**Background**

A toy brand wants a palm-sized battle tank that children of eight and over drive from their own phone. Two or more tanks fight indoors with shots of light. Each tank has five lives, and a hit from any side costs one. A contract toy maker, which moulds and assembles, will build 100,000 a year.

**Goals**

- Drive at 0.3 m/s or more and turn on the spot, on hard floors and on carpet with 3 mm pile.
- Hit another tank at 1 m, and sense a hit from any side.
- Show the remaining lives to players who look down on the tank.
- Play for 2.5 hours on one charge.
- Answer the phone at 10 m without a separate remote.

**Constraints**

- At most 120 mm long, 100 mm wide and 70 mm high, and at most 200 g.
- It charges on the brand's cradle, which gives 5 V on two sprung pins set 31.6 mm apart across the vehicle. The cradle's two magnets lie on the centreline, 11.2 mm ahead of the pins' line and 12.8 mm behind it.
- It must take a hand's push of 100 N from above, 40 N against a front wheel or the cannon when it meets a wall, 30 N of finger force on any control, a track blocked at full power, and falls from a 0.8 m table.
- EN 71-1, EN 62115 and ASTM F963 apply. No battery or magnet may be reached without a tool.
- Factory cost: 14 euros at most, packed without the cradle.
- The maker's moulds may have up to three side actions. Assembly is by hand, with screwdrivers and small presses. There is no ultrasonic welding.

**Design reasoning**

**What a turn and a hand demand**

1. **Turning sizes the drive.** The weight stands under the wheels, 29 mm before and behind the middle, because nothing presses down the track between them. At 200 g, with a rubber friction of 1, a turn on the spot takes up to 1.96 N × 0.029 m = 0.057 N m. Tracks 60.6 mm apart must each push 0.94 N. At a 17.0 mm pitch radius that is 16 mN m per drive wheel.
2. **The hand sizes the axles.** 100 N pressed down over one axle is 50 N on each of its two wheels.

**Aiming with the hull**

3. **No turret.** A turret needs a third motor, a bearing and leads that twist. The tracks already turn the hull, and a beam of about 8° to each side is 0.28 m wide at 1 m, which forgives coarse steering. The cost limit settles it. It also rules out encoders: the player corrects the course.

**Two motors in a 42.6 mm hull**

4. **Motors stacked crosswise.** End to end, two 18.6 mm motors take 37.2 mm and leave 5.4 mm, while each gear train needs 9.3 mm. So they lie one above the other, 12.6 mm apart on their 12 mm flats. The right gear case is the left one turned over, so one set of moulds serves both sides.
5. **Three spur stages.** 8:26, 9:30 and 10:40 give 43.3 to 1. At 10,000 rpm the wheel turns at 231 rpm and the track runs at 0.41 m/s. Each wheel has an estimated 11 mN m for steady running and 45 mN m blocked. The 16 mN m of a turn lie between the two, which suits short turns. Blocked, the last mesh carries 45 / 8 = 5.6 N. On 2.4 mm of face at module 0.4, with a form factor of 0.3, that is about 20 MPa, a third of the roughly 60 MPa at which moulded acetal yields.
6. **Steel shaft in two bronze bushes.** The track's middle overhangs the outer bush's middle by 10.5 mm. 50 N × 10.5 mm over 2.55 mm³ is 206 MPa in the 2.96 mm shaft. A hand that comes down over one rear wheel alone doubles this to 412 MPa, over the roughly 300 MPa at which drawn low-carbon steel yields. So the shaft is of 34Cr4, hardened and tempered to yield at 600 MPa or more. Tongues of the shell hold the outer bearing bosses down in the chassis slots.

**Tracks without links or a tensioner**

7. **One rubber loop a side.** Linked tracks of 25 pads would mean 50 hinge pins a tank, all fitted by hand. The pad pitch is 8.92 mm, twelve to a wheel. The free loop is 4 mm short, so it stretches by 1.8% and needs no tensioner.
8. **Two wheel materials.** The drive wheel is ABS on a flatted shaft. The idler turns on a fixed steel axle, so it is nylon. A 40 N wall impact acts 9.0 mm outside the hull's wall, and the soft ABS boss between may carry little: 360 N mm over 2.65 mm³ is up to 136 MPa. All 100 N over one front wheel makes up to 340 MPa, over the 300 MPa of drawn low-carbon steel.

**One sensor that sees all round**

9. **A mirror over a single receiver.** Four sensors around the hull would need four windows and more wiring. A mirrored cone in a clear tube turns level light down onto one sensor. Its working face lies 55.6 to 58.0 mm above the floor, over the fin tips at 54.3 mm.
10. **A lens in the cannon, an emitter in the spine.** The cannon's axis is 27 mm up, about 30 mm below a rival's mirror. An 8° beam rises that far only after about 0.2 m. The second emitter, 47.8 mm up, is there for closer shots.
11. **Life lights on top.** Five lamps shine through one smoked strip in the spine's roof.

**Cell, magnets and one button**

12. **An 800 mAh pouch cell, low in the middle.** The need is 1.2 W × 2.5 h = 3.0 Wh, and the cell holds 0.8 Ah × 3.7 V = 2.96 Wh. Foam pads hold it and leave room to swell. The magnets are glued into wells under the lower pad, so the cell, a screwed cover and the closed body all lie over them.
13. **The button works from the belly.** Its stem passes between the gear cases to a switch under the main board. After 1.5 mm a rib meets the gear cases and takes a 30 N push. The head and both contacts are flush with the belly.

**A skin for falls**

14. **ABS body, soft fins.** The shell is 1.3 mm thick. Fins and rear wing are TPU, because their thin tips must bend aside in a fall. The black canopy is a separate piece, so no colour edge has to be painted.

**Electronics and leads**

15. The main board carries a Bluetooth module, charger and motor bridges that limit each motor to 1.0 A. The module cuts a motor that takes over 0.4 A for a second. Five keyed plugs, no two alike, join cell, motors, dock, nose and spine. The spine's ribbon is 85 mm long, so the lifted body can be unplugged.

**Making**

- Body, gear cases, lids, drive wheels, button and cell cover: injection-moulded ABS, with draft on the tall walls.
- Gears: moulded acetal. Each wheel is gated in a recess, away from running faces.
- Lens: acrylic. Light guide, receiver tube, life strip and status window: polycarbonate. Clear optics and mirror come from polished moulds.
- Idler wheels: moulded nylon. Fins and rear wing: moulded TPU.
- Chassis: its mould uses all three side actions, one for each axle boss and one for the exhausts.
- Tracks: rubber pressed in a mould.
- Screws join the gear cases and the body, since there is no ultrasonic welding.
- Output shafts, idler axles and contacts: cold headed. Shafts are then grooved, milled, hardened, tempered and ground.
- Bought: motors, cell, bushes, gear pins, clips, magnets, switch, the spine's infrared emitter, connectors and 30 thread-forming screws.

**Assembly**

1. Press pinions, bushes, pins and output gears. Join the cases around both motors, load and grease the gears, and close the lids.
2. Put contacts, magnets, button, pads and cell in the chassis, and screw on the cell cover.
3. Screw in the drive unit, the nose with its cannon, and the main board. Plug in four leads.
4. Press in the idler axles. Fit wheels, clips, tracks and hubcaps while no fender is in the way.
5. Build the upper body, plug in its ribbon, and close it with four screws from below.

For service, those four screws open the tank. The hubcaps pull off by hand. A new track means opening the body, a price of the closed fenders.

**Check against the brief**

- Size: met, 103.5 × 90.4 × 59.3 mm over exhausts, hub cones and receiver, of 120 × 100 × 70 mm allowed.
- Mass: met on estimate. The planning figure is 140 g, and a sum of the pieces comes nearer 160 g, under the 200 g limit.
- Speed: not shown. On hard floors with 3 V at the motors it is 0.41 m/s free and 0.31 m/s at running torque, 3% over the goal on an estimate. The torque must be measured, and the gear ratio set for a reserve. On carpet and with an almost empty cell, to be tested.
- Turning on the spot: to be tested, above all on carpet. The 16 mN m are well under the 45 of a blocked wheel but over the 11 of steady running, and they bring the motors to about 0.38 A, close to the 0.4 A cut-off and over the 0.35 A fuses in their leads. Both must be set from measured turns.
- 3 mm pile: met for clearance. The belly is 5.2 mm up and the hubcaps 4.1 mm.
- Shot at 1 m, hits from any side, and shots under 0.2 m: to be tested.
- Lives seen from above: met for place, five bars on the roof. Their brightness through the smoked strip is to be tested.
- Play time: missed by about two minutes at an average of 1.2 W, 2.96 / 1.2 = 2.47 h. Driving without a pause takes over 1.5 W, which leaves less than 2 hours, and an aged cell gives less. Before release, the cell must grow to more than 1.5 W × 2.5 h / 3.7 V = 1.01 Ah, with a reserve for ageing. A thicker one adds some grams and cost. On the present outline it would be over 10.1 mm thick and reach more than 20.2 mm up, but the drive unit's ears lie over its rear corners from 19.4 mm up, and the left motor's lower lead crosses the cover at 23.9 mm. A higher cover and new places for these ears and this lead have to be worked out, and the model still lacks them and the larger cell.
- Phone at 10 m: to be tested.
- Cradle: met for position, the contacts lie 31.6 mm apart, the magnets 11.2 mm ahead and 12.8 mm behind. The magnets' pull through the 1.3 mm floor is to be tested.
- 100 N from above and 40 N in front: the output shafts hold on paper, even with all 100 N over one rear wheel, where the shaft sees about 412 MPa and yields at 600 MPa or more. That case, canopy, shell, muzzle and plastic bosses are to be tested. For 100 N over one front wheel, the idler axles need the shafts' steel or a proven share from the boss.
- 30 N on the button: to be tested. The rib lands just as the switch's overtravel ends, so tolerances decide how much the board feels. The rib must be raised to land soon after the click at 1.1 mm.
- Blocked track: to be tested, and the 45 mN m measured. The last mesh holds on paper and the current is limited, but the track may ride over the wheel's teeth, and then needs a shorter free loop.
- Falls and toy standards: to be tested. Cell and magnets lie behind screws.
- Cost: not costed. Parts, hand work and packing must be priced for 100,000 a year. Shared left and right moulds, no turret, no encoders and one-piece tracks serve it. The output shafts' furnace step adds to it.
- Known weak spots: the gear lids lap but do not seal, so fine lint may enter in time, and without encoders the tank can drift off a straight line. Carpet runs must show whether the lids need a seal and the app a steering trim.

design.py (build123d, millimetres) builds the pieces and their assembly, and ends with product, the parts list, where each made piece names the folder of its shop programs. Its other words: bodies: what moves as one, the first standing still; joins: how the copies of a body hold; joints: a tree, each at 0 in the pose drawn; stops: copies that meet at the end of a range; couples: gears, screws, belts and cables; followers: pushed along until they touch; cables: drawn only; order: each copy with the way it comes from, and how far; show: about six seconds of the product at work; in_place: wound, tied or threaded where it sits; yearly: how many are made in a year; spec: the ratings, loads, sizes and flows of such a product; drives: what moves each axis. Part 1 of 3:

FILE: design.py
"""App-controlled battle tank: two rubber tracks, a twin gear drive, a light cannon and a hit receiver."""

from functools import cache
from math import acos, atan2, cos, degrees, hypot, pi, prod, radians, sin, sqrt, tan

from build123d import *


# The nose points to -y. Body pieces are built in the tank's frame, and their corners are given for the left half (+x).
WALL = 1.3
THIN = 1.1
DRAFT = 0.6
GAP = 0.15  # between mouldings that lie side by side
UP, DOWN = (0, 0, 1), (0, 0, -1)
SIDES = (1, -1)

# Thread-forming screws for plastics, 2.0 and 1.7
SCREW_D, PILOT_D, CLEAR_D, BOSS_D, HEAD_ROOM_D = 2.0, 1.6, 2.2, 4.2, 4.2
SMALL_D, SMALL_PILOT_D, SMALL_CLEAR_D, SMALL_BOSS_D = 1.7, 1.35, 1.9, 3.6
PILOT_DEPTH = 5.6
PEG_D, PEG_PLAY, GLUE_PLAY = 1.8, 0.1, 0.1
PIN_GRIP = 0.01  # of the diameter, for steel pins in plastics; each is also knurled, or shut in at both ends
SEAT_GRIP = 0.005  # of the diameter, for oiled bushes and the output gear, which shoulders and a flat hold

# Running gear
AXLE_Y, AXLE_Z, TRACK_X = 29, 20, 30.3
TEETH, PADS = 12, 25
TRACK_PITCH = 4 * AXLE_Y / (PADS - TEETH)  # of the fitted track: the two wraps take one wheel's teeth, the two runs the other pads
PITCH_R = TEETH * TRACK_PITCH / (2 * pi)  # where the web's middle runs while the pads lie on the drum, so that pads and teeth have one pitch
TRACK_SHORT = 1  # the free track is this much short at each wheel: fitted, it is stretched by 1.8 % and pulls about 2 N
TRACK_W, WEB_W, WEB_T = 14.6, 9.6, 1.2
DRUM_R, RING_R, TOOTH_R = 15.4, 16.2, 18.3
PAD_R0, PAD_R1 = 17.9, 19.1
PAD_FOOT, PAD_TOP, PAD_BEVEL = 6.2, 4.6, 0.8
GROOVE_W, GROOVE_DEEP = 0.9, 0.35
NUB_D, NUB_H, NUB_R = 2.2, 1.0, 17.9
SCALLOP_R = 5.8
RING_Z0, RING_Z1, WHEEL_BACK, WHEEL_FACE = 5.4, 7.0, 7.4, 7.6  # from the track's middle
RIM_R = 14.1
HUB_D, HUB_Z0, HUB_Z1 = 6, -2.6, 5.5
HUB_GAP = 0.3  # between the drive wheel's hub and the gear lid's boss
WHEEL_RIBS = 6
SHAFT_D, SHAFT_PLAY, SHAFT_FLAT = 3, 0.04, 1.0
IDLER_BORE = 3.25
AXLE_X0, AXLE_FLOAT, AXLE_BOSS_ROOT = 14.3, 0.2, 9.2
CLIP_D, CLIP_OD, CLIP_T, CLIP_PLAY = 2.3, 6, 0.6, 0.05  # DIN 6799 2.3

# Hubcap: radius, height above the wheel's face, half width
CAP_R0, CAP_R1, CAP_RIM_H = 14.2, 15.8, 1.5
CAP_LIP_R, CAP_LIP_H = 12.9, 0.6  # the rim's inner bevel
SPOKES = 6
SPOKE_HEEL, SPOKE_RIDGE, SPOKE_KNEE, SPOKE_TOE = (15.5, 1.5, 3.4), (12.6, 4.4, 3.1), (8.4, 4.6, 2.3), (5.0, 2.2)
SPOKE_LEAN, SPOKE_T = 12, 1.6
SPIKE = [(14.0, 2.7), (13.6, 5.8), (12.9, 5.8), (9.6, 4.2), (12.4, 3.9)]
SPIKE_T = 0.9
CAP_CORE_R, CAP_CORE_H = 6.6, 2.0
NUT_R0, NUT_R1, NUT_H = 5.9, 4.2, 4.1
CONE_R0, CONE_R1, CONE_H = 2.9, 0.6, 7.3
LEGS, LEG_R0, LEG_T, LEG_ROOT_T, LEG_W, BARB, BARB_RAMP = 3, 12.1, 1.05, 1.4, 4.6, 0.5, 0.35  # a pull of 10 to 30 N takes the cap off
CAP_SPIGOT_H, CAP_PLAY = 2, 0.08  # centres the cap in the wheel's rim

# Chassis
HULL_X, HULL_TOP, BELLY_Z = 21.3, 36, 5.2
CHIN_Y, CHIN_Z0, CHIN_Z1, BELLY_Y0 = -43, 13.2, 17, -30.5
STERN_Y, STERN_Z, BELLY_Y1 = 48.5, 11.5, 42
CHEEK_Y0, CHEEK_Y1 = -38, -24.2  # the slanted seam between chassis and cheek
RAIL_X, RAIL = 5.8, [(-42.8, 13.6), (-42.6, 12.4), (-33.9, 6.3), (-30.5, 5.6), (-30.5, 6.2)]
EXHAUST_X, EXHAUST_Z, EXHAUST_D, EXHAUST_L, EXHAUST_CONE = 10, 24, 12, 2.8, (4.2, 6)
BODY_SCREWS, BODY_SEAT_Z, TUBE_D = [(17, -20), (5.5, 44.3)], 34, 6.4
NOSE_SCREW, NOSE_EAR_Z, EAR_T = (14.7, -38.3), 19, 1.2
BOARD_SCREW, BOARD_LEDGE, COVER_SCREW = (16.2, -0.8), (17.4, 42.2), (16, -6.9)
CELL_SIZE, CELL_BOARD, CELL_Y, CELL_GAP = (25, 37, 8), (23.5, 4.5, 3.6), -13, 0.5  # 802540 pouch cell, 41.5 long with its protection board
PAD_SIZE, PAD_CORNER, PAD_RIB_X = (22, 34, 1), 1.5, 8.5
PAD_SQUEEZE, COVER_T, COVER_RIB_X, COVER_RIB_H = 0.3, 1.1, 6, 2
PILLAR_W, PILLAR_Z, PILLAR_T = 8.4, 24.6, 3.2
MAGNET_D, MAGNET_H, MAGNET_SUNK, MAGNET_YS = 6, 2, 0.6, (-24, 0)
CONTACT_AT, CONTACT_D, CONTACT_HEAD, CONTACT_L = (15.8, -12.8), 3, (4.4, 0.8), 3.8
BUTTON_Y, BUTTON_D, BUTTON_FLANGE, STEM_D = 29.8, 7, 8.2, 3.2
BUTTON_HOLE_D, BUTTON_HOLE_L = 7.5, 2.1  # a collar on the floor lengthens the hole, so that the head stays in it over the whole stroke
BUTTON_PLAY = 0.1  # stroke before it meets the switch
FLOOR_Z = BELLY_Z + WALL
BUTTON_Z = BELLY_Z + BUTTON_HOLE_L
PAD_Z = FLOOR_Z + MAGNET_H + MAGNET_SUNK
CELL_Z = PAD_Z + PAD_SIZE[2]
CELL_TOP = CELL_Z + CELL_SIZE[2]
COVER_Z = CELL_TOP + PAD_SIZE[2] - PAD_SQUEEZE
CONTACT_TOP = BELLY_Z + CONTACT_L + CONTACT_HEAD[1]

# Shell
PEAK, CORNER, SHOULDER = (5, -45.7, 42.2), (14.9, -48.8, 35.9), (16.1, -16.1, 47.2)
FENDER_FRONT, FENDER_REAR, FENDER_LIP, FENDER_TIP = (36.2, -3.8, 46.6), (33, 35.3, 45.1), (26.5, -19.8, 42.1), (41.6, -6.5, 41.4)
DECK_Z, DECK_FALL = 46.5, 0.04  # height at y = 0, and fall toward the tail
RIM_Z, BLEND_R, CORNER_R = 41.2, 45, 4
POST_Z, POST_T, POST_EDGE, HOOD_WALL_Y = 15.2, 1.3, ((-47.1, 15.2), (-42, 34.5)), -36.5
NECK = [(18.6, -28.8), (19.7, -26), (22.1, -23.3)]
FENDER_EDGE = [(38.6, -11.1), (40.6, -8.9), (41.4, -5.8), (36.6, 34.5), (33, 35.8), (26.2, 39.4)]
RIM_DROOP = ((37.2, 41.2), (39, 40.3))
WINDOW_Z = 42  # the window's walls end 2 above the track's top run
TAIL_Y, TAIL_Z = 36.2, 40.5
BROW_Y, BROW_Z = -40.2, 43.4
NOTCH_X0, NOTCH_X1, NOTCH_DEEP = 2.6, 3.7, 1.0
VALLEY_Z, VALLEY_LEAN = 41.6, 20
VALLEY = [(8, -40.3, 42.7), (16, -19.7, 46.2), (16.1, -16.1, 47.2), (14.2, -3.6, 46.7)]
WELL_X, WELL_Y = 12.3, 8.6  # the canopy's seat between the fins
WINDOW = [(33.6, -1.8), (30.8, 33.5), (23.6, 8.6)]
LEDGE, LEDGE_Z = [(30.6, 1.3), (29, 29), (18.6, 14.2)], 43.8
PYLON_X, PYLON = 21.8, [(20, 45.2), (36.1, 44.6), (33.8, 49.2), (30, 49.2)]
PANEL_LINES = [[(26.5, -20.6), (27.8, -14.1), (37.6, -6.9), (39, -4.6), (38.2, 0.8), (39.9, 2.8)], [(27.3, -10.3), (24.4, -3), (19.8, 0.6)]]
LINE_W, LINE_DEEP = 0.35, 0.25
STATUS_Y, STATUS_L, STATUS_W, STATUS_BEZEL = -33.4, 8.4, 2.2, (0.75, 0.35)
HARNESS_HOLE = (13.8, 10.8, 7)  # y, width, length: it passes the spine's plug
RIBBON_GUIDE = (4.8, -13, 6, 38.6)  # inner face, ends and lower edge of the ribs beside the spine's ribbon
HOLD_DOWN = (8.4, 28.8)  # posts that back the main board over its switch

# Nose
BULKHEAD_Y, BULKHEAD = -44.5, [(14, 16.4), (14, 35.8), (6.5, 39.9)]
BRIDGE_FLANGE = 2.8
CHEEK_FOOT, CHEEK_HEEL, CHEEK_KNEE = (15.4, -47.6, 15.2), (21.2, -43.8, 17.1), (21.2, -41.7, 35.6)
CHEEK_INNER, CHEEK_BROW, CHEEK_END_Z = (16.1, -42.1, 34.5), (21.2, -38.6, 38.3), 40.1

# Cannon: heights are measured forward from the bulkhead's face
MUZZLE_Z = 27.2
MUZZLE_R0, MUZZLE_R1, MUZZLE_BASE_R, MUZZLE_H = 9.5, 10.4, 12.7, 4.4
LUGS, LUG_R, LUG_H, LUG_W = 12, 12.0, 2.8, 0.9
CUP_R0, CUP_R1, CUP_H, CUP_FLOOR = 8.5, 9.3, 4.0, -1.2
CUP_KEY = (1.6, 9.4)  # width, radius
BEZEL_R, LENS_R = 5.1, 4.0
LENS_FRONT, LENS_BACK = 0.35, -4.05
PEGS, PEG_R, LIGHT_PEG_D, PEG_H = 6, 6.7, 2.1, 3.9
GUIDE_Z, BAFFLE_Z, NOSE_BOARD_Z = -2.2, -3.3, -7.5
MUZZLE_SCREW_R, MUZZLE_SCREW_ANGLE, SLEEVE_D = 11.4, 30, 5.5
NOSE_BOARD_R, NOSE_BOARD_TONGUE, SMALL_BOARD_T = 9, (7, 11.6), 0.8

# Canopy: rows of height, nose, half width, half width at the tail
CANOPY_ROWS = [(41.6, -33.4, 12.8, 10.4), (46, -32.2, 11.8, 9.9), (51, -28.5, 8.3, 8.2)]
CANOPY_CROWN = [(-31, 41.6), (-28.7, 44.4), (-24.5, 46.4), (-17, 47.9), (-4, 48.7), (8.8, 48.6)]
CANOPY_END, CANOPY_END_Z = 12.4, 46.8
CANOPY_CREASE_X, CANOPY_SLOPE = 7, 29  # the flanks fall away from a crease, which runs out toward the tail
CANOPY_CREASE = [*CANOPY_CROWN[:4], (-4, 48.9), (14, 51)]
SCOOP_Y, SCOOP_R, SCOOP_Z = -23, 3.2, 44.6
CANOPY_NOTCH_Y, CANOPY_NOTCH_R = -30.9, 2.6
CANOPY_SHOULDER = (13, -4.6, 46.4)
CANOPY_SCREW = (7.4, -17)

# Spine, life lights and hit receiver
TURRET_Y, TURRET_R, TURRET_Z = 24.3, 6.45, 53.1
SPINE_R, SPINE_LEAN, SPINE_CROWN_R, SPINE_CAP_Z = 7.8, 11, 10, 53
SPINE_NOSE, SPINE_BROW, SPINE_CHEEK = (0.8, -12, 44.6), (1.9, -9.8, 50.8), (5.6, -6.2, 44.6)
SPINE_CROWN, SPINE_BLEND_R = [(-14, 50.1), (2, 51.8), (18, 52.6), (34, 52.1)], 2.2
SPINE_WAIST = [(4.9, -6.2), (6.4, 12.5)]
EYE_Z, EYE_D, EYE_Y = 47.8, 3.9, -6.8
BARS, BAR_Y, BAR_PITCH, BAR_W, BAR_L, BAR_H = 5, 2.4, 3.4, 5.6, 1.4, 0.55
SPINE_SCREW, SPINE_SEAT_Z, SPINE_BOARD_Z = (3.2, 19.6), 43, 46.75
SPINE_BOARD_Y0, SPINE_BOARD_HALF, SPINE_BOARD_R = -1.2, 3.6, 5.8
COLLAR_R, COLLAR_H, COLLAR_FLOOR = 6.5, 1.4, 1.0
APERTURE_D, FUNNEL_D, SPIGOT_D, SPIGOT_H = 3.8, 5.4, 6, 1.2
RECEIVER_R, RECEIVER_H, RECEIVER_TIP, RECEIVER_T, RECEIVER_TUBE_H = 5.3, 5.2, 1.0, 1.05, 4.2
RECEIVER_LEG_W, RECEIVER_LEG_H = 4.4, 2.2
MIRROR_FOCUS, MIRROR_APEX = -3, 0.9  # heights above the receiver's foot: the sensor's lens, and the point that the mirror runs to
SENSOR_OFFSET, SENSOR_ROOM = 1, (4.8, 5.6)  # the sensor's body lies this far behind its lens

# Fins and rear wing
FIN_TOE, FIN_HEEL = (12.5, -3.9, 47.3), (19.6, 0.8, 46.9)
FIN_BROW, FIN_ELBOW, FIN_HIP = (13.7, 8.3, 51.6), (19.8, 7.2, 49.4), (21.2, 13.2, 47.5)
FIN_TIP_IN, FIN_TIP_OUT = (23.6, 48.5, 54.3), (26.2, 48.2, 53.3)
FIN_TIP_R, FIN_EDGE_R = 0.7, 0.35
FIN_UNDER = [(20.8, 13, 48.1), (26.2, 48.2, 52.1), (15.6, 22, 49.6)]
KEEL_KNEE, KEEL_END, KEEL_X = (18.6, 50.9), (35, 47), 15
FIN_PANEL = [(13.9, -0.5), (17.8, 2), (18.8, 4.8), (16.7, 4.6), (14.3, 4.5)]
FIN_SCREW, FIN_SEAT_Z, FIN_PEG = (16.3, 7.4), 43.8, (14, 29)
WING_Z, WING_T, WING_HALF, WING_Y0, WING_Y1, WING_TIP_Y = 50.5, 1.3, 22.2, 35.6, 44.4, 39.6
TAIL_FIN_ROOT, TAIL_FIN_TIP, TAIL_FIN_T = (8.5, 27), (10.3, 54), 1.8
TAIL_FIN = [(27, 46.6), (35, 50.2), (42, 51.5), (53.6, 53), (54.4, 50.8), (47, 49.2), (41, 48.3), (35.9, 45.1)]
TAIL_FIN_BOSS = (28.2, 30.6, 1.0, 0.3)  # from, to, width and height, on the leading edge
WING_BAR_Y, WING_BAR_W, WING_BAR_Z, WING_BAR_HALF = 33.6, 2.6, 47.2, 12.3
WING_SCREW, WING_SEAT_Z = (5.5, WING_BAR_Y), 42.2

# Drive unit, in its own frame: X toward the tail, Z along the output shaft from the tank's middle
MODULE, SHIFT, TIP_CUT, BACKLASH = 0.4, 0.35, 0.1, 0.06  # the pinions' tips are cut back, so that they keep a land
STAGES = [(8, 26), (9, 30), (10, 40)]  # 43.3 to 1
MOTOR_AT, FIRST_ANGLE = (-10.5, 6.3), 243
MOTOR_D, MOTOR_FLATS, MOTOR_L, MOTOR_CAP, MOTOR_SHAFT_D = 15.5, 12, 18.6, 3, 1.0  # 030 can
MOTOR_SHAFT_FLAT = 0.3
MOTOR_BOSS_D, MOTOR_BOSS_H, MOTOR_COLLAR_H, TAG_Y = 5, 0.8, 2.6, 2.4
CASE_Z0, CASE_Z1, LID_Z0, LID_Z1, CORNER_Z = 9.7, 10.8, 17.9, 19, 16.4
CASE_X0, CASE_X1, CASE_Y, CASE_R = -17.4, 8.3, 10.1, 3.3  # centres of the corners, and their radius
WHEEL_BANDS = [(11.05, 12.55), (12.9, 14.7), (15.05, 17.45)]
PINION_TOP, FIRST_TOP, GEAR_FLOAT = 12.9, 15.0, 0.15
GEAR_RECESS, GEAR_RIM = 0.5, 1.2  # each wheel's face is recessed inside its rim, and the gate's stub stays in there
PINION_ROOM = 0.75  # over the pinion, for its gate's stub and the rotor's end play
GEAR_PIN_D, GEAR_PIN_L, GEAR_BORE, PIN_BOSS_D = 1.5, 8, 1.6, 3.4  # ISO 2338
PIN_SPARE, PIN_BOSS_H = 0.3, 0.8  # a pin may be 0.25 over its length
FIRST_PIN_Z, FIRST_BOSS_Z, SECOND_PIN_Z = 10.3, 11.8, 10.9
BUSH_D, BUSH_L, INNER_BOSS_D, BUSH_BOSS_D = 6, 4, 8.3, 9  # sintered bush 3 x 6 x 4
INNER_BUSH_Z, OUTER_BUSH_Z = 6.9, 17.8
LID_BOSS_Z = OUTER_BUSH_Z + BUSH_L + 1
CASE_EARS, GUIDE_Y, GUIDE_T = [(14.6, 14), (-23.7, 15.3)], 6.15, 1.5
SHAFT_Z0, SHAFT_Z1 = 7.1, 37.5
SEAT_D, SEAT_FLAT, SEAT_Z0, SEAT_Z1, OUTPUT_HUB_D = 4, 1.55, 13.1, 17.3, 6.8  # the output gear's seat, which cannot pass either bush

# Main board and its plugs
BOARD_Z, BOARD_T, BOARD_HALF, BOARD_Y0, BOARD_Y1 = 34.4, 1.0, 19.2, -14, 39.5  # 1 above the gear cases
BOARD_TAB = (6, 43.2)  # width and end of the rear corners, which lie on the chassis
SWITCH_W, SWITCH_BODY_H, SWITCH_H, SWITCH_BUTTON_D = 6, 3.5, 5, 3.5
SWITCH_CLICK, SWITCH_OVER = 1.0, 0.4  # stroke to the contact, and what the silicone plunger gives after it
SWITCH_TRAVEL = SWITCH_CLICK + SWITCH_OVER
BUTTON_TRAVEL = BUTTON_PLAY + SWITCH_TRAVEL
POWER_PLUG, SH_PLUG = (1.5, 5.25, 6.1, 2.0), (1.0, 3.0, 4.25, 2.9)  # Molex Pico-Lock 1.5 and JST SH: pitch, width beyond the pins, depth, height
PLUG_PROUD = 1.8
CELL_PLUG_X, MOTOR_PLUG_X, NOSE_PLUG_X, DOCK_PLUG_X, SPINE_PLUG_Y = -13, -1.6, 8.4, 15.4, 15.5
PLUG_Y = BOARD_Y0 + 0.8
WIRE_PITCH, NOSE_WIRE_Y, SPINE_WIRE_X, SPINE_WIRE_Y = 1.27, 8.3, 3.3, 11.2  # holes for the harnesses
LOOP_Y, LOOP_Z, LOOP_R = -21, 39.7, 2  # the spine ribbon's spare length lies in a loop under the shell


# ---------------------------------------------------------------- facets, posts and gear outlines

def deck(y):
    """Height of the shell's deck."""
    return DECK_Z - DECK_FALL * y


def polar(r, angle, at=(0, 0)):
    return (at[0] + r * cos(radians(angle)), at[1] + r * sin(radians(angle)))


def both(*places):
    """Places on the left half, and their twins on the right."""
    return [(s * p[0], *p[1:]) for p in places for s in SIDES]


def facet(a, b, c, out=UP):
    """The face through three corners, looking toward out."""
    normal = (Vector(b) - Vector(a)).cross(Vector(c) - Vector(a))
    return Plane(a, z_dir=normal if normal.dot(Vector(out)) > 0 else -normal)


def ramp(a, b, out=UP):
    """A face across the tank through two (y, z) points."""
    return facet((0, *a), (0, *b), (1, *a), out)


def upright(a, b, z, lean):
    """A wall through two plan points at height z. The solid lies left of a to b, and lean tips the top toward it."""
    way = Vector(b[1] - a[1], a[0] - b[0]).normalized()
    return Plane((a[0], a[1], z), z_dir=way + Vector(0, 0, tan(radians(lean))))


def bound(x=None, y=None, z=None, out=1):
    """A square face at one coordinate, looking toward + or -."""
    return Plane((x or 0, y or 0, z or 0), z_dir=[out * (v is not None) for v in (x, y, z)])


def twins(*faces):
    """Faces of the left half, and their twins on the right."""
    return [Plane(f.origin if s > 0 else (-f.origin.X, f.origin.Y, f.origin.Z), z_dir=(s * f.z_dir.X, f.z_dir.Y, f.z_dir.Z)) for f in faces for s in SIDES]


def block(faces, wall=0, ends=()):
    """The solid behind all faces, each moved in by wall."""
    solid = Solid.make_box(200, 200, 200, Plane((-100, -100, -70)))
    for face in [*(f.offset(-wall) for f in faces), *ends]:
        solid = solid.split(face, keep=Keep.BOTTOM)
    return solid


def prism(corners, z, z0, z1, lean):
    """An outline, anticlockwise at height z, carried from z0 to z1 with one lean, or one for each side."""
    count = len(corners)
    leans = lean if isinstance(lean, list) else [lean] * count
    walls = [upright(corners[k], corners[(k + 1) % count], z, leans[k]) for k in range(count)]

    def corner(k, level):
        (a, b, e), (c, d, f) = [(w.z_dir.X, w.z_dir.Y, w.z_dir.dot(w.origin) - w.z_dir.Z * level) for w in (walls[k - 1], walls[k])]
        return ((e * d - b * f) / (a * d - b * c), (a * f - e * c) / (a * d - b * c), level)

    low, high = ([corner(k, level) for k in range(count)] for level in (z0, z1))
    loops = [low[::-1], high, *([low[k - 1], low[k], high[k], high[k - 1]] for k in range(count))]
    return Solid(Shell([Face(Wire.make_polygon(loop)) for loop in loops]))


def post(at, d, length, way=UP, draft=0.0):
    """A round post or hole of diameter d at its start, which narrows by draft along its way."""
    plane = Plane(at, z_dir=way)
    return Solid.make_cone(d / 2, d / 2 - length * tan(radians(draft)), length, plane) if draft else Solid.make_cylinder(d / 2, length, plane)


def mouth(at, d, way=UP, size=0.3):
    """The lead-in chamfer of a hole."""
    return post(at, d + 2 * size, size + 0.05, way, 45)


def rib(x0, x1, y0, y1, z0, z1, draft=DRAFT):
    """A rib whose sizes hold at its free end z1, and which thickens toward its root z0."""
    return prism([(x0, y0), (x1, y0), (x1, y1), (x0, y1)], z1, min(z0, z1), max(z0, z1), draft if z1 > z0 else -draft)


def arcs(r0, r1, width, z0, z1, at=(0, 0)):
    """The two pieces of a ring that lie within a band of that width along x."""
    ring = post((*at, z0), 2 * r1, z1 - z0) - post((*at, z0), 2 * r0, z1 - z0)
    return (ring & Solid.make_box(4 * r1, width, z1 - z0, Plane((at[0] - 2 * r1, at[1] - width / 2, z0)))).solids()


def blade(outline, plane, thickness, z):
    """A fin of that (along, height) outline on an upright plane, thickest at height z and drafted up and down from it."""
    plate = Solid.extrude(Face(Wire.make_polygon([plane.from_local_coords((u, v, -thickness)) for u, v in outline])), plane.z_dir * 2 * thickness)
    middle = plane.origin + Vector(0, 0, z)
    for side in SIDES:
        for way in SIDES:
            plate = plate.split(Plane(middle + plane.z_dir * side * thickness / 2, z_dir=plane.z_dir * side + Vector(0, 0, way * tan(radians(DRAFT)))), keep=Keep.BOTTOM)
    return plate


def along_y(x):
    return Plane((x, 0, 0), x_dir=(0, 1, 0), z_dir=(1, 0, 0))


def gear_outline(teeth, shift):
    """Involute teeth of 20 degrees, the first on +X."""
    pitch = MODULE * teeth / 2
    base, tip, root = pitch * cos(radians(20)), pitch + MODULE * (1 + shift - TIP_CUT * (shift > 0)), pitch - MODULE * (1.25 - shift)
    involute = lambda r: degrees(tan(acos(base / r)) - acos(base / r))
    half = lambda r: degrees((MODULE * (pi / 2 + 2 * shift * tan(radians(20))) - BACKLASH / 2) / 2 / pitch) + involute(pitch) - involute(r)
    foot = max(base, root)
    flank, edges = (foot, (2 * foot + tip) / 3, tip), []
    for k in range(teeth):
        at = 360 * k / teeth
        rise, fall = ([polar(r, at + s * half(r)) for r in flank] for s in (-1, 1))
        start, end, onward = (polar(root, a) for a in (at - half(foot), at + half(foot), at + 360 / teeth - half(foot)))
        edges += [Edge.make_three_point_arc(*rise), Edge.make_line(rise[2], fall[2]), Edge.make_three_point_arc(*fall), Edge.make_line(end, onward)]
        if root < base:
            edges += [Edge.make_line(start, rise[0]), Edge.make_line(fall[0], end)]
    return Face(Wire(edges))


# ---------------------------------------------------------------- upper body

DECK = ramp((0, deck(0)), (TAIL_Y, deck(TAIL_Y)))
UNDER_DECK = ramp((0, deck(0)), (TAIL_Y, deck(TAIL_Y)), DOWN)
HOOD_SIDE = upright(CORNER, NECK[0], RIM_Z, DRAFT)
POST_BACK = ramp(*POST_EDGE, (0, 1, 0))


def shoulder_slope(wall):
    """All that lies under the hood's roof and the fender's front, which blend into each other."""
    roof, glacis = facet(PEAK, CORNER, SHOULDER), facet(SHOULDER, FENDER_FRONT, FENDER_LIP)
    crease = roof.z_dir.cross(glacis.z_dir).normalized()
    middle = Vector(SHOULDER) - (roof.z_dir + glacis.z_dir) * (wall / (1 + roof.z_dir.dot(glacis.z_dir))) - crease * 90
    fore, aft = (crease.cross(f.z_dir) * 90 for f in (roof, glacis))
    fore, aft = fore * (-1 if fore.X > 0 else 1), aft * (1 if aft.X > 0 else -1)
    section = Face(Wire.make_polygon([middle + fore, middle, middle + aft, middle + aft - roof.z_dir * 90, middle + fore - roof.z_dir * 90]))
    return Solid.extrude(section.fillet_2d(BLEND_R + wall, [section.vertices().sort_by_distance(middle)[0]]), crease * 180)


@cache
def shell_mass(wall):
    """The left half of the upper body as a solid, with its skin moved in by wall."""
    flank = facet(FENDER_FRONT, FENDER_REAR, FENDER_TIP)
    brow_z = lambda y, deep=0: (y, PEAK[2] + (BROW_Z - PEAK[2]) * (y - PEAK[1]) / (BROW_Y - PEAK[1]) - deep)
    sunk = lambda corners, lean: [upright(a, b, deck(a[1]), -lean) for a, b in zip(corners, corners[1:] + corners[:1])]
    floor, valley_y = bound(z=VALLEY_Z, out=-1), VALLEY[-1][1]
    banks = [facet(a, b, Vector(a) + Vector(-tan(radians(VALLEY_LEAN)), 0, -1), (1, 0, 0)) for a, b in zip(VALLEY, VALLEY[1:])]
    with BuildPart() as mass:
        add(block([DECK, flank], wall, [bound(x=0, out=-1), bound(z=POST_Z, out=-1), bound(y=-52, out=-1), bound(y=52), bound(x=46)]))
        add(shoulder_slope(wall), mode=Mode.INTERSECT)
        fillet(mass.edges().filter_by(lambda e: e.center().X > FENDER_FRONT[0] and POST_Z + 5 < e.center().Z and abs(e.center().Y - FENDER_TIP[1]) < 4).sort_by(Axis.Z)[-1], CORNER_R - wall)
        # the brow over the cannon, and its notch
        add(block([ramp(brow_z(PEAK[1]), brow_z(BROW_Y), DOWN)], -wall, [bound(y=BROW_Y + 2)]), mode=Mode.SUBTRACT)
        notch = [ramp(brow_z(PEAK[1], NOTCH_DEEP), brow_z(BROW_Y, NOTCH_DEEP), DOWN),
                 facet((NOTCH_X0, *brow_z(PEAK[1], NOTCH_DEEP)), (NOTCH_X0, *brow_z(BROW_Y, NOTCH_DEEP)), (NOTCH_X1, *brow_z(BROW_Y)), DOWN)]
        add(block(notch, -wall, [bound(y=BROW_Y + 1.9)]), mode=Mode.SUBTRACT)
        # the valley and the well that the canopy lies in
        add(block([floor, ramp((BROW_Y, BROW_Z), (BROW_Y + 2, VALLEY_Z), DOWN), *banks, upright((1, valley_y), (0, valley_y), deck(valley_y), -3)], -wall), mode=Mode.SUBTRACT)
        add(block([floor, upright((WELL_X, 0), (WELL_X, 1), DECK_Z, -3), upright((1, WELL_Y), (0, WELL_Y), VALLEY_Z, -1)], -wall, [bound(y=valley_y - 3, out=-1)]), mode=Mode.SUBTRACT)
        # the tail's slope, and the window through the fender with its ledge
        add(block([ramp((TAIL_Y, deck(TAIL_Y)), (STERN_Y, TAIL_Z), DOWN)], -wall, [bound(x=HULL_X + 0.2)]), mode=Mode.SUBTRACT)
        add(block([bound(z=LEDGE_Z, out=-1), *sunk(LEDGE, 6)], -wall), mode=Mode.SUBTRACT)
        add(block(sunk(WINDOW, 3), -wall, [bound(z=RIM_Z - 1 + wall / 2, out=-1)]), mode=Mode.SUBTRACT)
    return mass.part


def groove_band(line, width, z0, z1):
    """An upright band along a line in plan."""
    pieces = []
    for a, b in zip(line, line[1:]):
        way = (Vector(b) - Vector(a)).normalized() * width / 2
        across = Vector(-way.Y, way.X)
        ends = [Vector(a) - across, Vector(b) - across, Vector(b) + across, Vector(a) + across]
        pieces.append(Solid.extrude(Face(Wire.make_polygon([p + Vector(0, 0, z0) for p in ends])), (0, 0, z1 - z0)))
    return pieces[0].fuse(*pieces[1:], *(post((*p, z0), width * 1.1, z1 - z0) for p in line[1:-1]))


def make_shell():
    skin, room, inside = shell_mass(0), shell_mass(WALL), shell_mass(WALL / 2)
    side_x = HULL_X + (RIM_Z - HULL_TOP) * tan(radians(DRAFT))
    plan = [(-1, PEAK[1]), PEAK[:2], CORNER[:2], *NECK, FENDER_LIP[:2], *FENDER_EDGE, (side_x, TAIL_Y - 0.2), (side_x, STERN_Y + 0.05), (-1, STERN_Y + 0.05)]
    leans = [-DRAFT, -1.5, DRAFT] + [-DRAFT] * (len(plan) - 3)
    skirt = [upright((HULL_X - WALL, 0), (HULL_X - WALL, 1), HULL_TOP, DRAFT), upright((1, STERN_Y - WALL), (0, STERN_Y - WALL), HULL_TOP, DRAFT)]
    skirt_front = upright((0, CHEEK_Y1 + 0.9), (1, CHEEK_Y1 + 0.9), HULL_TOP, -DRAFT)
    tongue, wells = BUSH_BOSS_D / 2, [(FIN_SCREW, FIN_SEAT_Z), (WING_SCREW, WING_SEAT_Z)]
    with BuildPart() as fittings:  # all that hangs from the skin's inside
        add(block([skirt_front, bound(z=HULL_TOP, out=-1), upright((HULL_X, 0), (HULL_X, 1), HULL_TOP, -DRAFT), bound(y=STERN_Y + 1)]))
        add(block(skirt), mode=Mode.SUBTRACT)
        # a saddle closes the chassis over the output shaft, and takes the rear wheel's load from its bearing
        add(rib(HULL_X - 1.75, HULL_X - 0.25, AXLE_Y - tongue + 0.15, AXLE_Y + tongue - 0.15, 47, AXLE_Z + tongue / 2, 0.5))
        add(post((HULL_X, AXLE_Y, AXLE_Z), BUSH_BOSS_D + 0.05, 2, (-1, 0, 0)), mode=Mode.SUBTRACT)
        x, y0, y1, z = RIBBON_GUIDE
        add(rib(x, x + THIN, y0, y1, VALLEY_Z, z))
        for x, y in BODY_SCREWS:
            add(post((x, y, BODY_SEAT_Z), BOSS_D, 13, draft=-DRAFT))
        (x0, y0), (x1, y1) = BODY_SCREWS
        add([rib(x0, HULL_X - 0.8, y0 - 0.5, y0 + 0.5, 47, HULL_TOP + 0.3), rib(x1 - 0.5, x1 + 0.5, y1, STERN_Y - 0.8, 47, HULL_TOP + 0.3)])
        add(post((*HOLD_DOWN, BOARD_Z + BOARD_T + 0.05), 2.4, 12, draft=-DRAFT))
        add([post((*at, z - THIN), SMALL_BOSS_D + 2.2, 4, draft=-1) for at, z in wells])
        add(post((*SPINE_SCREW, SPINE_SEAT_Z), SMALL_BOSS_D + 0.4, 2.5, draft=-1))
        add(post((*FIN_PEG, deck(FIN_PEG[1]) - 3), PEG_D + 2, 2.5, draft=-1))
        add(inside, mode=Mode.INTERSECT)
    with BuildPart() as half:
        add(skin)
        add(room, mode=Mode.SUBTRACT)
        # the post beside the cannon, and the wall that closes the fender's end
        wall = skin & block([upright(NECK[0], CORNER, CORNER[2], -DRAFT).offset(POST_T), upright((1, HOOD_WALL_Y), (0, HOOD_WALL_Y), CORNER[2], -1), bound(x=HULL_X)])
        add(wall - block([bound(z=POST_EDGE[1][1]), ramp(*POST_EDGE, (0, -1, 0))]))
        end = [*FENDER_EDGE[3:], (side_x, TAIL_Y - 0.2)]
        add(skin & prism([(42, 44), (side_x - 0.5, 44), (side_x - 0.5, end[-1][1] - 1.9), *((x, y - 1.5) for x, y in end[-2::-1]), (42, end[0][1] - 2.2)], RIM_Z, RIM_Z - 2, 48, -DRAFT))
        (x0, z0), (x1, z1) = RIM_DROOP
        add([block([bound(z=RIM_Z), facet((x0, 0, z0), (x1, 0, z1), (x1, 1, z1)), bound(x=HULL_X + 0.7, out=-1)]), block([bound(z=z1), bound(x=x0, out=-1)])], mode=Mode.SUBTRACT)  # room for the track
        add(block([bound(z=RIM_Z), bound(x=HULL_X - 1.9, out=-1), bound(y=0, out=-1), bound(y=TAIL_Y + 1), bound(x=HULL_X + 1)]), mode=Mode.SUBTRACT)
        add(block([upright(a, b, deck(a[1]), -3) for a, b in zip(WINDOW, WINDOW[1:] + WINDOW[:1])], -WALL - 0.3, [bound(z=WINDOW_Z), bound(y=AXLE_Y + 3.5)]), mode=Mode.SUBTRACT)
        add(fittings.part)
        add(prism(plan, RIM_Z, POST_Z - 1, 50, leans), mode=Mode.INTERSECT)
        for line in PANEL_LINES:
            add(groove_band(line, LINE_W, RIM_Z, 49) - shell_mass(LINE_DEEP), mode=Mode.SUBTRACT)
        add(blade(PYLON, along_y(PYLON_X), 1.8, deck(TAIL_Y) - 1) & block([UNDER_DECK], -0.3))
        add(post((*SPINE_SCREW, SPINE_BOARD_Z), SMALL_BOSS_D, 1.5, DOWN))
        holes = [post((x, y, BODY_SEAT_Z), PILOT_D, PILOT_DEPTH) for x, y in BODY_SCREWS]
        holes += [post((*at, VALLEY_Z - 2), SMALL_CLEAR_D, 8) for at in (CANOPY_SCREW, SPINE_SCREW, FIN_SCREW, WING_SCREW)]
        holes += [post((*at, z), SMALL_BOSS_D + 0.2, 4, draft=-1) for at, z in wells]
        holes += [post((*FIN_PEG, deck(FIN_PEG[1]) - 4), PEG_D + PEG_PLAY, 5)]
        add(holes, mode=Mode.SUBTRACT)
    with BuildPart() as shell:
        add(half.part)
        mirror(about=Plane.YZ)
        bezel_w, bezel_h = STATUS_BEZEL
        with BuildSketch(Plane.XY.offset(VALLEY_Z)):
            with Locations((0, STATUS_Y)):
                SlotOverall(STATUS_L + 2 * bezel_w, STATUS_W + 2 * bezel_w, rotation=90)
        extrude(amount=bezel_h, taper=20)
        with BuildSketch(Plane.XY.offset(VALLEY_Z + bezel_h)):
            with Locations((0, STATUS_Y)):
                SlotOverall(STATUS_L + GLUE_PLAY, STATUS_W + GLUE_PLAY, rotation=90)
        extrude(amount=-WALL - bezel_h, mode=Mode.SUBTRACT)
        with BuildSketch(Plane.XY.offset(DECK_Z)):
            with Locations((0, HARNESS_HOLE[0])):
                RectangleRounded(*HARNESS_HOLE[1:], 1)
        extrude(amount=-3, mode=Mode.SUBTRACT)
    return shell.part


def make_status_window():
    with BuildPart() as window:
        with BuildSketch():
            SlotOverall(STATUS_L, STATUS_W, rotation=90)
        extrude(amount=WALL + 0.5)
        fillet(window.faces().sort_by(Axis.Z)[-1].edges(), 0.4)
        with BuildSketch():
            SlotOverall(STATUS_L + 1.2, STATUS_W + 2, rotation=90)  # flange
        extrude(amount=-1)
    return window.part


def canopy_dome(wall):
    """The canopy's flanks: a loft through its plan at three heights."""
    wires = []
    for z, nose, wide, tail in CANOPY_ROWS:
        inset = wall * (1.3 if z > CANOPY_END_Z else 1)
        nose, wide, tail = nose + inset, wide - inset, tail - inset
        side = [(tail, CANOPY_END + 2), (0.45 * tail + 0.55 * wide, -2), (wide, -15), (0.78 * wide, nose + 7), (0.46 * wide, nose + 2.5)]
        level = z - 0.5 * (z == VALLEY_Z)
        curve = Edge.make_spline([Vector(x, y, level) for x, y in [*side, (0, nose), *((-x, y) for x, y in side[::-1])]], parameters=list(range(11)))
        wires.append(Wire([curve, Edge.make_line(curve @ 1, curve @ 0)]))
    return Solid.make_loft(wires)


def canopy_scoop(wall):
    """The scoop ahead of the spine, which runs on as the spine's slot."""
    (x0, y0), (x1, y1) = SPINE_WAIST
    wires = []
    for z, more, flare in ((SCOOP_Z - wall, wall + GAP, 0), (52, wall + GAP + 0.15, 1.4)):
        r = SCOOP_R + more + flare
        side = [(r, SCOOP_Y, z), (x0 + more, y0, z), (x1 + more + 0.2, y1 + 2.5, z)]
        path = [*side, *((-x, y, z) for x, y, z in side[::-1])]
        wires.append(Wire([*(Edge.make_line(a, b) for a, b in zip(path, path[1:])), Edge.make_three_point_arc(path[-1], (0, SCOOP_Y - r + 0.3, z), path[0])]))
    return Solid.make_loft(wires, ruled=True)


def canopy_flank(side, wall):
    """All under the flank that falls outward from the crease on that side."""
    way = Vector(side, 0, -tan(radians(CANOPY_SLOPE)))
    ridge = [Vector(side * CANOPY_CREASE_X, y + wall * (z < SCOOP_Z + 2), z - wall * (0.5 + 0.6 * (z > SCOOP_Z))) - way * 22 for y, z in CANOPY_CREASE]
    curve = Edge.make_spline(ridge)
    foot = Wire.make_polygon([ridge[-1], ridge[-1] - Vector(0, 0, 35), ridge[0] - Vector(0, 3, 25), ridge[0]], close=False)
    return Solid.extrude(Face(Wire([curve, *foot.edges()])), way * 30)


def make_canopy():
    with BuildPart() as room:
        with BuildSketch(Plane.YZ):
            with BuildLine():
                under = Spline(*((y + 1.3 * (z < SCOOP_Z + 2), z - 0.5 - 0.8 * (z > SCOOP_Z)) for y, z in CANOPY_CROWN[:-1]), (WELL_Y - 2.1, CANOPY_END_Z + 0.5))
                Polyline(under @ 1, (WELL_Y - 2, VALLEY_Z - 0.5), under @ 0)
            make_face()
        extrude(amount=14, both=True)
        for bounds in (canopy_dome(1.2), *(canopy_flank(s, 1.25) for s in SIDES)):
            add(bounds, mode=Mode.INTERSECT)
        add([canopy_scoop(1.2), post((0, CANOPY_NOTCH_Y, VALLEY_Z - 1), 2 * CANOPY_NOTCH_R + 2.2, 8, draft=-2)], mode=Mode.SUBTRACT)
        add([post((x, y, VALLEY_Z - 1), SMALL_BOSS_D, 9, draft=-DRAFT) for x, y in both(CANOPY_SCREW)], mode=Mode.SUBTRACT)
        add([rib(x - 3.4, x + 4.6, y - 0.6, y + 0.6, 50, VALLEY_Z + 0.6) for x, y in (CANOPY_SCREW, (-CANOPY_SCREW[0] - 1.2, CANOPY_SCREW[1]))], mode=Mode.SUBTRACT)
    with BuildPart() as canopy:
        with BuildSketch(Plane.YZ):
            with BuildLine():
                crown = Spline(*CANOPY_CROWN)
                Polyline(crown @ 1, (CANOPY_END - 0.1, CANOPY_END_Z), (CANOPY_END, VALLEY_Z), crown @ 0)
            make_face()
        extrude(amount=14, both=True)
        for bounds in (canopy_dome(0), *(canopy_flank(s, 0) for s in SIDES)):
            add(bounds, mode=Mode.INTERSECT)
        x, y, z = CANOPY_SHOULDER
        add(prism([(-x + 0.7, y - 0.8), (x - 0.7, y - 0.8), (x - 0.7, y + 0.6), (-x + 0.7, y + 0.6)], VALLEY_Z, VALLEY_Z, z, 1))
        add(block([DECK.offset(2 * GAP), upright((0, WELL_Y - 0.2), (1, WELL_Y - 0.2), VALLEY_Z, 1)]), mode=Mode.SUBTRACT)  # its horns stay clear of the deck, so that no load bends them
        add([canopy_scoop(0), post((0, CANOPY_NOTCH_Y, VALLEY_Z), 2 * CANOPY_NOTCH_R, 6, draft=-2), room.part], mode=Mode.SUBTRACT)
        add([post((x, y, VALLEY_Z), SMALL_PILOT_D, 4.4) for x, y in both(CANOPY_SCREW)], mode=Mode.SUBTRACT)
    return canopy.part


def spine_crown(wall):
    """All under the spine's arched top."""
    return Solid.make_loft([Wire.make_circle(SPINE_CROWN_R - wall, Plane((0, y, z - SPINE_CROWN_R), x_dir=(0, 0, -1), z_dir=(0, 1, 0))) for y, z in SPINE_CROWN])


def spine_mass(wall):
    low, high = SCOOP_Z - 1, SPINE_CAP_Z - wall
    wires = []
    for z in (low, high):
        inset = wall + (z - SCOOP_Z) * tan(radians(SPINE_LEAN))
        turn = degrees(atan2(SPINE_R - SPINE_CHEEK[0], TURRET_Y - SPINE_CHEEK[1]))
        aft = (*polar(SPINE_R - inset, -turn, (0, TURRET_Y)), z)
        path = [aft, (*polar(38, -90 - turn, aft), z)]
        path += [(-x, y, z) for x, y, z in path[::-1]]
        wires.append(Wire([*(Edge.make_line(a, b) for a, b in zip(path, path[1:])), Edge.make_three_point_arc(path[-1], (0, TURRET_Y + SPINE_R - inset, z), aft)]))
    waist = [upright(*SPINE_WAIST, SCOOP_Z, 1)]
    with BuildPart() as mass:
        add(Solid.make_loft(wires, ruled=True))
        add(spine_crown(wall), mode=Mode.INTERSECT)
        fillet(mass.edges().filter_by(lambda e: min((e @ 0).Z, (e @ 1).Z) > low + 1 and e.center().Y > SPINE_CROWN[0][0] + 1), SPINE_BLEND_R - wall)
        add(block([ramp(SPINE_NOSE[1:], SPINE_BROW[1:], (0, -1, 0)), *twins(facet(SPINE_NOSE, SPINE_BROW, SPINE_CHEEK, (0, -1, 0)))], wall), mode=Mode.INTERSECT)
        step = SPINE_WAIST[1][1]
        add(block([upright((1, step), (0, step), SCOOP_Z, -1)], -wall) - block(twins(*waist), wall), mode=Mode.SUBTRACT)  # where the canopy flanks it
    return mass.part


BAR_YS = [BAR_Y + k * BAR_PITCH for k in range(BARS)]
SPINE_BOARD_TOP = SPINE_BOARD_Z + SMALL_BOARD_T


def receiver_slots(z0, z1, at=(0, 0)):
    """For the receiver's two legs, in collar and spine."""
    return arcs(RECEIVER_R - RECEIVER_T - GLUE_PLAY / 2, RECEIVER_R + 0.08, RECEIVER_LEG_W + GLUE_PLAY, z0, z1, at)


def make_spine():
    with BuildPart() as room:
        add(spine_mass(THIN))
        add(block([upright((0, EYE_Y), (1, EYE_Y), SCOOP_Z, DRAFT)]), mode=Mode.INTERSECT)
        (wide, long), sensor_y = SENSOR_ROOM, TURRET_Y + SENSOR_OFFSET
        add(rib(-wide / 2, wide / 2, sensor_y - long / 2, sensor_y + long / 2, SPINE_BOARD_TOP, TURRET_Z - SPIGOT_H, 1))
        for x, y in both(SPINE_SCREW):
            add([post((x, y, SPINE_BOARD_TOP), SMALL_BOSS_D, 6, draft=-DRAFT), rib(min(x, 2.4 * x), max(x, 2.4 * x), y - 0.9, y + 0.9, 53, SPINE_BOARD_TOP + 0.2)], mode=Mode.SUBTRACT)
    with BuildPart() as spine:
        add(spine_mass(0))
        add(post((0, TURRET_Y, TURRET_Z), 2 * TURRET_R - 0.1, 3.4, DOWN, -1))
        add([block([bound(z=SCOOP_Z)]), block([DECK, bound(y=WELL_Y - 0.05, out=-1)]), room.part], mode=Mode.SUBTRACT)
        with BuildSketch(Plane.XY.offset(EYE_Z + 1)):
            with Locations(*((0, y) for y in BAR_YS)):
                RectangleRounded(BAR_W + 0.2, BAR_L + 0.2, 0.4)
        extrude(amount=6, mode=Mode.SUBTRACT)
        add(post((0, SPINE_NOSE[1], EYE_Z), EYE_D + 0.2, EYE_Y - SPINE_NOSE[1] + 0.2, (0, 1, 0), 5), mode=Mode.SUBTRACT)
        add([post((0, TURRET_Y, TURRET_Z), SPIGOT_D + GLUE_PLAY, 2.9, DOWN), mouth((0, TURRET_Y, TURRET_Z), SPIGOT_D + GLUE_PLAY, DOWN, 0.2)], mode=Mode.SUBTRACT)
        add(receiver_slots(TURRET_Z + COLLAR_FLOOR - RECEIVER_LEG_H - GLUE_PLAY / 2, TURRET_Z, (0, TURRET_Y)), mode=Mode.SUBTRACT)
        for x, y in both(SPINE_SCREW):  # the pilots end in a cone, to stay under the skin
            add([post((x, y, SPINE_BOARD_TOP), SMALL_PILOT_D, 3.2), post((x, y, SPINE_BOARD_TOP + 3.2), SMALL_PILOT_D, 0.8, draft=25)], mode=Mode.SUBTRACT)
    return spine.part


STRIP_FEET = (BAR_Y + BAR_PITCH / 2, BAR_YS[-1] - BAR_PITCH / 2)


def make_light_strip():
    with BuildPart() as bars:
        with BuildSketch(Plane.XY.offset(EYE_Z)):
            with Locations(*((0, y) for y in BAR_YS)):
                RectangleRounded(BAR_W, BAR_L, 0.35)
        extrude(amount=7)
        add(spine_crown(-BAR_H), mode=Mode.INTERSECT)
    with BuildPart() as strip:
        with BuildSketch(Plane.XY.offset(EYE_Z)):
            with Locations((0, BAR_YS[BARS // 2])):
                RectangleRounded(BAR_W + 0.2, (BARS - 1) * BAR_PITCH + BAR_L + 0.6, 0.4)
        extrude(amount=7)
        add(spine_crown(THIN + 0.1), mode=Mode.INTERSECT)
        add(bars.part)
        add(spine_crown(THIN + 1.2), mode=Mode.SUBTRACT)
        add([post((0, y, SPINE_BOARD_TOP), 1.2, 2.6 + 0.05 * (y - BAR_Y), draft=-1) for y in STRIP_FEET])  # feet on the board
    return strip.part


def make_receiver_collar():
    with BuildPart() as collar:
        with BuildSketch(Plane.XZ):
            with BuildLine():
                Polyline((APERTURE_D / 2, -SPIGOT_H), (SPIGOT_D / 2 - 0.2, -SPIGOT_H), (SPIGOT_D / 2, 0.2 - SPIGOT_H), (SPIGOT_D / 2, 0), (COLLAR_R, 0), (COLLAR_R, COLLAR_H), (RECEIVER_R + 0.08, COLLAR_H),
                         (RECEIVER_R + 0.08, COLLAR_FLOOR), (FUNNEL_D / 2, COLLAR_FLOOR), close=True)
            make_face()
        revolve(axis=Axis.Z)
        fillet(collar.faces().sort_by(Axis.Z)[-1].outer_wire().edges(), 0.4)
        add(receiver_slots(0, COLLAR_FLOOR), mode=Mode.SUBTRACT)
    return collar.part


def make_receiver():
    """The clear tube that carries the reflector."""
    r, t = RECEIVER_R, RECEIVER_T
    with BuildPart() as receiver:
        add(post((0, 0, 0), 2 * r, RECEIVER_TUBE_H, draft=DRAFT))
        add(post((0, 0, 0), 2 * (r - t), RECEIVER_TUBE_H, draft=DRAFT), mode=Mode.SUBTRACT)
        add(arcs(r - t, r, RECEIVER_LEG_W, -RECEIVER_LEG_H, 0))  # two legs reach through the collar into the spine, and take a side blow
        chamfer(receiver.edges().group_by(Axis.Z)[0].filter_by(GeomType.LINE), 0.3)
    return receiver.part


def make_reflector():
    """The tube's lid, which sinks to a cone. Its mirrored underside is a parabola, which turns level light from any side onto the sensor's lens."""
    h, reach = RECEIVER_H, MIRROR_APEX - MIRROR_FOCUS
    rim = RECEIVER_R - RECEIVER_TUBE_H * tan(radians(DRAFT))
    spigot = rim - RECEIVER_T - GLUE_PLAY / 2
    mirror_line = [(x, MIRROR_FOCUS + sqrt(reach * (reach + 2 * x))) for x in (0.7, 2.3, spigot)]
    with BuildPart() as reflector:
        with BuildSketch(Plane.XZ):
            with BuildLine():
                Polyline(mirror_line[-1], (spigot, RECEIVER_TUBE_H), (rim, RECEIVER_TUBE_H), (rim - 0.02, h - 0.35))
                ThreePointArc((rim - 0.02, h - 0.35), (rim - 0.13, h - 0.1), (rim - 0.4, h))
                ThreePointArc((rim - 0.4, h), (2, h - 0.9), (0.2, RECEIVER_TIP + 1.8))
                Polyline((0.2, RECEIVER_TIP + 1.8), (0, RECEIVER_TIP + 1.8), (0, RECEIVER_TIP))
                ThreePointArc((0, RECEIVER_TIP), (0.45, RECEIVER_TIP + 0.16), mirror_line[0])
                ThreePointArc(*mirror_line)
            make_face()
        revolve(axis=Axis.Z)
    return reflector.part

def make_left_fin():
    face, back = facet(FIN_TOE, FIN_HEEL, FIN_BROW), facet(FIN_BROW, FIN_ELBOW, FIN_TIP_IN)
    inner = upright((FIN_TOE[0] + 0.4, KEEL_END[0]), FIN_TOE[:2], FIN_TOE[2], 9)
    toe = upright(FIN_TOE, FIN_HEEL, FIN_TOE[2], 2)
    with BuildPart() as vane:
        add(block([back, inner, facet(*FIN_UNDER, DOWN), facet(FIN_BROW, FIN_TIP_IN, FIN_UNDER[2]), upright(FIN_ELBOW, FIN_TIP_OUT, FIN_TIP_OUT[2], 2),
                   upright(FIN_TIP_OUT, FIN_TIP_IN, FIN_TIP_IN[2], 8), bound(y=FIN_ELBOW[1] - 1, out=-1)]))
        fillet(vane.edges().filter_by(lambda e: e.center().Y > FIN_TIP_OUT[1] - 0.5 and abs(e.tangent_at(0.5).Z) > 0.7), FIN_TIP_R)
        fillet(vane.edges().filter_by(lambda e: e.center().Y > FIN_HIP[1] and abs(back.to_local_coords(e @ 0.5).Z) < 0.001), FIN_EDGE_R)
    with BuildPart() as fin:
        keel = ramp((FIN_BROW[1], FIN_BROW[2] + 0.02), KEEL_KNEE)
        add(block([face, back, inner, toe, keel, UNDER_DECK, upright(FIN_HEEL, FIN_HIP, FIN_HIP[2], 2), facet(FIN_ELBOW, FIN_HEEL, FIN_HIP), upright((1, FIN_HIP[1]), (0, FIN_HIP[1]), FIN_HIP[2], -2)]))
        add(block([inner, keel, UNDER_DECK, ramp(KEEL_KNEE, KEEL_END), upright((KEEL_X, 0), (KEEL_X, 1), DECK_Z, -1), upright((1, KEEL_END[0]), (0, KEEL_END[0]), DECK_Z, 5), bound(y=FIN_HIP[1] - 1, out=-1)]))
        add(vane.part & block([face, bound(y=FIN_BROW[1] + 0.3, out=-1)]))
        add(groove_band([*FIN_PANEL, *FIN_PANEL[:2]], LINE_W, DECK_Z, 53) - block([face], LINE_DEEP), mode=Mode.SUBTRACT)
        x, y = FIN_SCREW
        add(block([bound(z=FIN_UNDER[0][2] + 0.1), upright((0, y + 2.2), (1, y + 2.2), DECK_Z, 2), upright((KEEL_X + 0.1, 1), (KEEL_X + 0.1, 0), DECK_Z, 2),
                   upright((FIN_HEEL[0] - 0.2, 0), (FIN_HEEL[0] - 0.2, 1), DECK_Z, 2), bound(y=FIN_HIP[1] + 0.5)]), mode=Mode.SUBTRACT)  # cored
        add([post((x, y, FIN_SEAT_Z), SMALL_BOSS_D, 3, draft=-DRAFT), post((*FIN_PEG, deck(FIN_PEG[1]) - 2.8), PEG_D, 3)])
        add(post((x, y, FIN_SEAT_Z), SMALL_PILOT_D, 4.8), mode=Mode.SUBTRACT)
    return fin.part


def make_right_fin():
    with BuildPart() as fin:
        add(make_left_fin())
        mirror(about=Plane.YZ, mode=Mode.REPLACE)
    return fin.part


def make_rear_wing():
    (x0, y0), (x1, y1) = TAIL_FIN_ROOT, TAIL_FIN_TIP
    toe_out = (x1 - x0) / (y1 - y0)
    plane = Plane((x0 - toe_out * y0, 0, 0), x_dir=(toe_out, 1, 0), z_dir=(1, -toe_out, 0))
    tail_fin = blade([*TAIL_FIN, (TAIL_FIN[0][0], TAIL_FIN[-1][1])], plane, TAIL_FIN_T, WING_Z - WING_T / 2)
    (fore, low), (aft, high), (start, end, wide, proud) = *TAIL_FIN[:2], TAIL_FIN_BOSS
    edge = lambda y, up: (y, low + (high - low) * (y - fore) / (aft - fore) + up)
    tail_fin += blade([edge(start, -0.3), edge(start + proud, proud), edge(end - 2 * proud, proud), edge(end, -0.3)], plane, wide, low)
    with BuildPart() as wing:
        with BuildSketch(Plane.XY.offset(WING_Z - WING_T)):
            with BuildLine():
                ThreePointArc((-WING_HALF, WING_TIP_Y), (0, WING_Y0 - 0.4), (WING_HALF, WING_TIP_Y))
                ThreePointArc((WING_HALF, WING_Y1 - 0.8), (0, WING_Y1 + 0.8), (-WING_HALF, WING_Y1 - 0.8))
                Line((WING_HALF, WING_TIP_Y), (WING_HALF, WING_Y1 - 0.8))
                Line((-WING_HALF, WING_TIP_Y), (-WING_HALF, WING_Y1 - 0.8))
            make_face()
            fillet(vertices(), 1)
        extrude(amount=WING_T)
        fillet(wing.faces().sort_by(Axis.Z)[-1].edges(), 0.5)
        add([tail_fin, tail_fin.mirror(Plane.YZ)])
        add(rib(-WING_BAR_HALF, WING_BAR_HALF, WING_BAR_Y - WING_BAR_W / 2, WING_BAR_Y + WING_BAR_W / 2, TAIL_FIN[-1][1] - 1, WING_BAR_Z, 2))
        add(block([DECK]), mode=Mode.SUBTRACT)
        for x, y in both(WING_SCREW):
            add(post((x, y, WING_SEAT_Z), SMALL_BOSS_D, deck(y) + 0.3 - WING_SEAT_Z, draft=-DRAFT))
            add(post((x, y, WING_SEAT_Z), SMALL_PILOT_D, 4.4), mode=Mode.SUBTRACT)
    return wing.part


# ---------------------------------------------------------------- nose and cannon

MUZZLE = Plane((0, BULKHEAD_Y, MUZZLE_Z), x_dir=(1, 0, 0), z_dir=(0, -1, 0))
MUZZLE_SCREWS = [polar(MUZZLE_SCREW_R, MUZZLE_SCREW_ANGLE + a) for a in (0, 180)]
LIGHT_PEGS = [polar(PEG_R, 360 * k / PEGS) for k in range(PEGS)]
MUZZLE_BOSS_Z = NOSE_BOARD_Z + 1.2


def cheek_mass(wall):
    """The left cheek as a solid: its front twists from the foot to the knee."""
    on = lambda a, b, t: Vector(a) + (Vector(b) - Vector(a)) * t
    sections = []
    for z in (POST_Z - 1, CHEEK_END_Z + 1):
        inner, outer = (on(a, b, (z - a[2]) / (b[2] - a[2])) + Vector(0, 1.1 * wall, 0) for a, b in ((CHEEK_FOOT, CHEEK_INNER), (CHEEK_HEEL, CHEEK_KNEE)))
        front = [on(inner, outer, (x - inner.X) / (outer.X - inner.X)) for x in (12, 23)]
        sections.append(Wire.make_polygon([*front, (23, -20, z), (12, -20, z)]))
    faces = [facet(CHEEK_INNER, CHEEK_KNEE, CHEEK_BROW), ramp(CHEEK_BROW[1:], (CHEEK_Y1, CHEEK_END_Z)), Plane(CHEEK_HEEL, z_dir=(1, -tan(radians(DRAFT)), 0))]
    return Solid.make_loft(sections, ruled=True) & block(faces, wall)
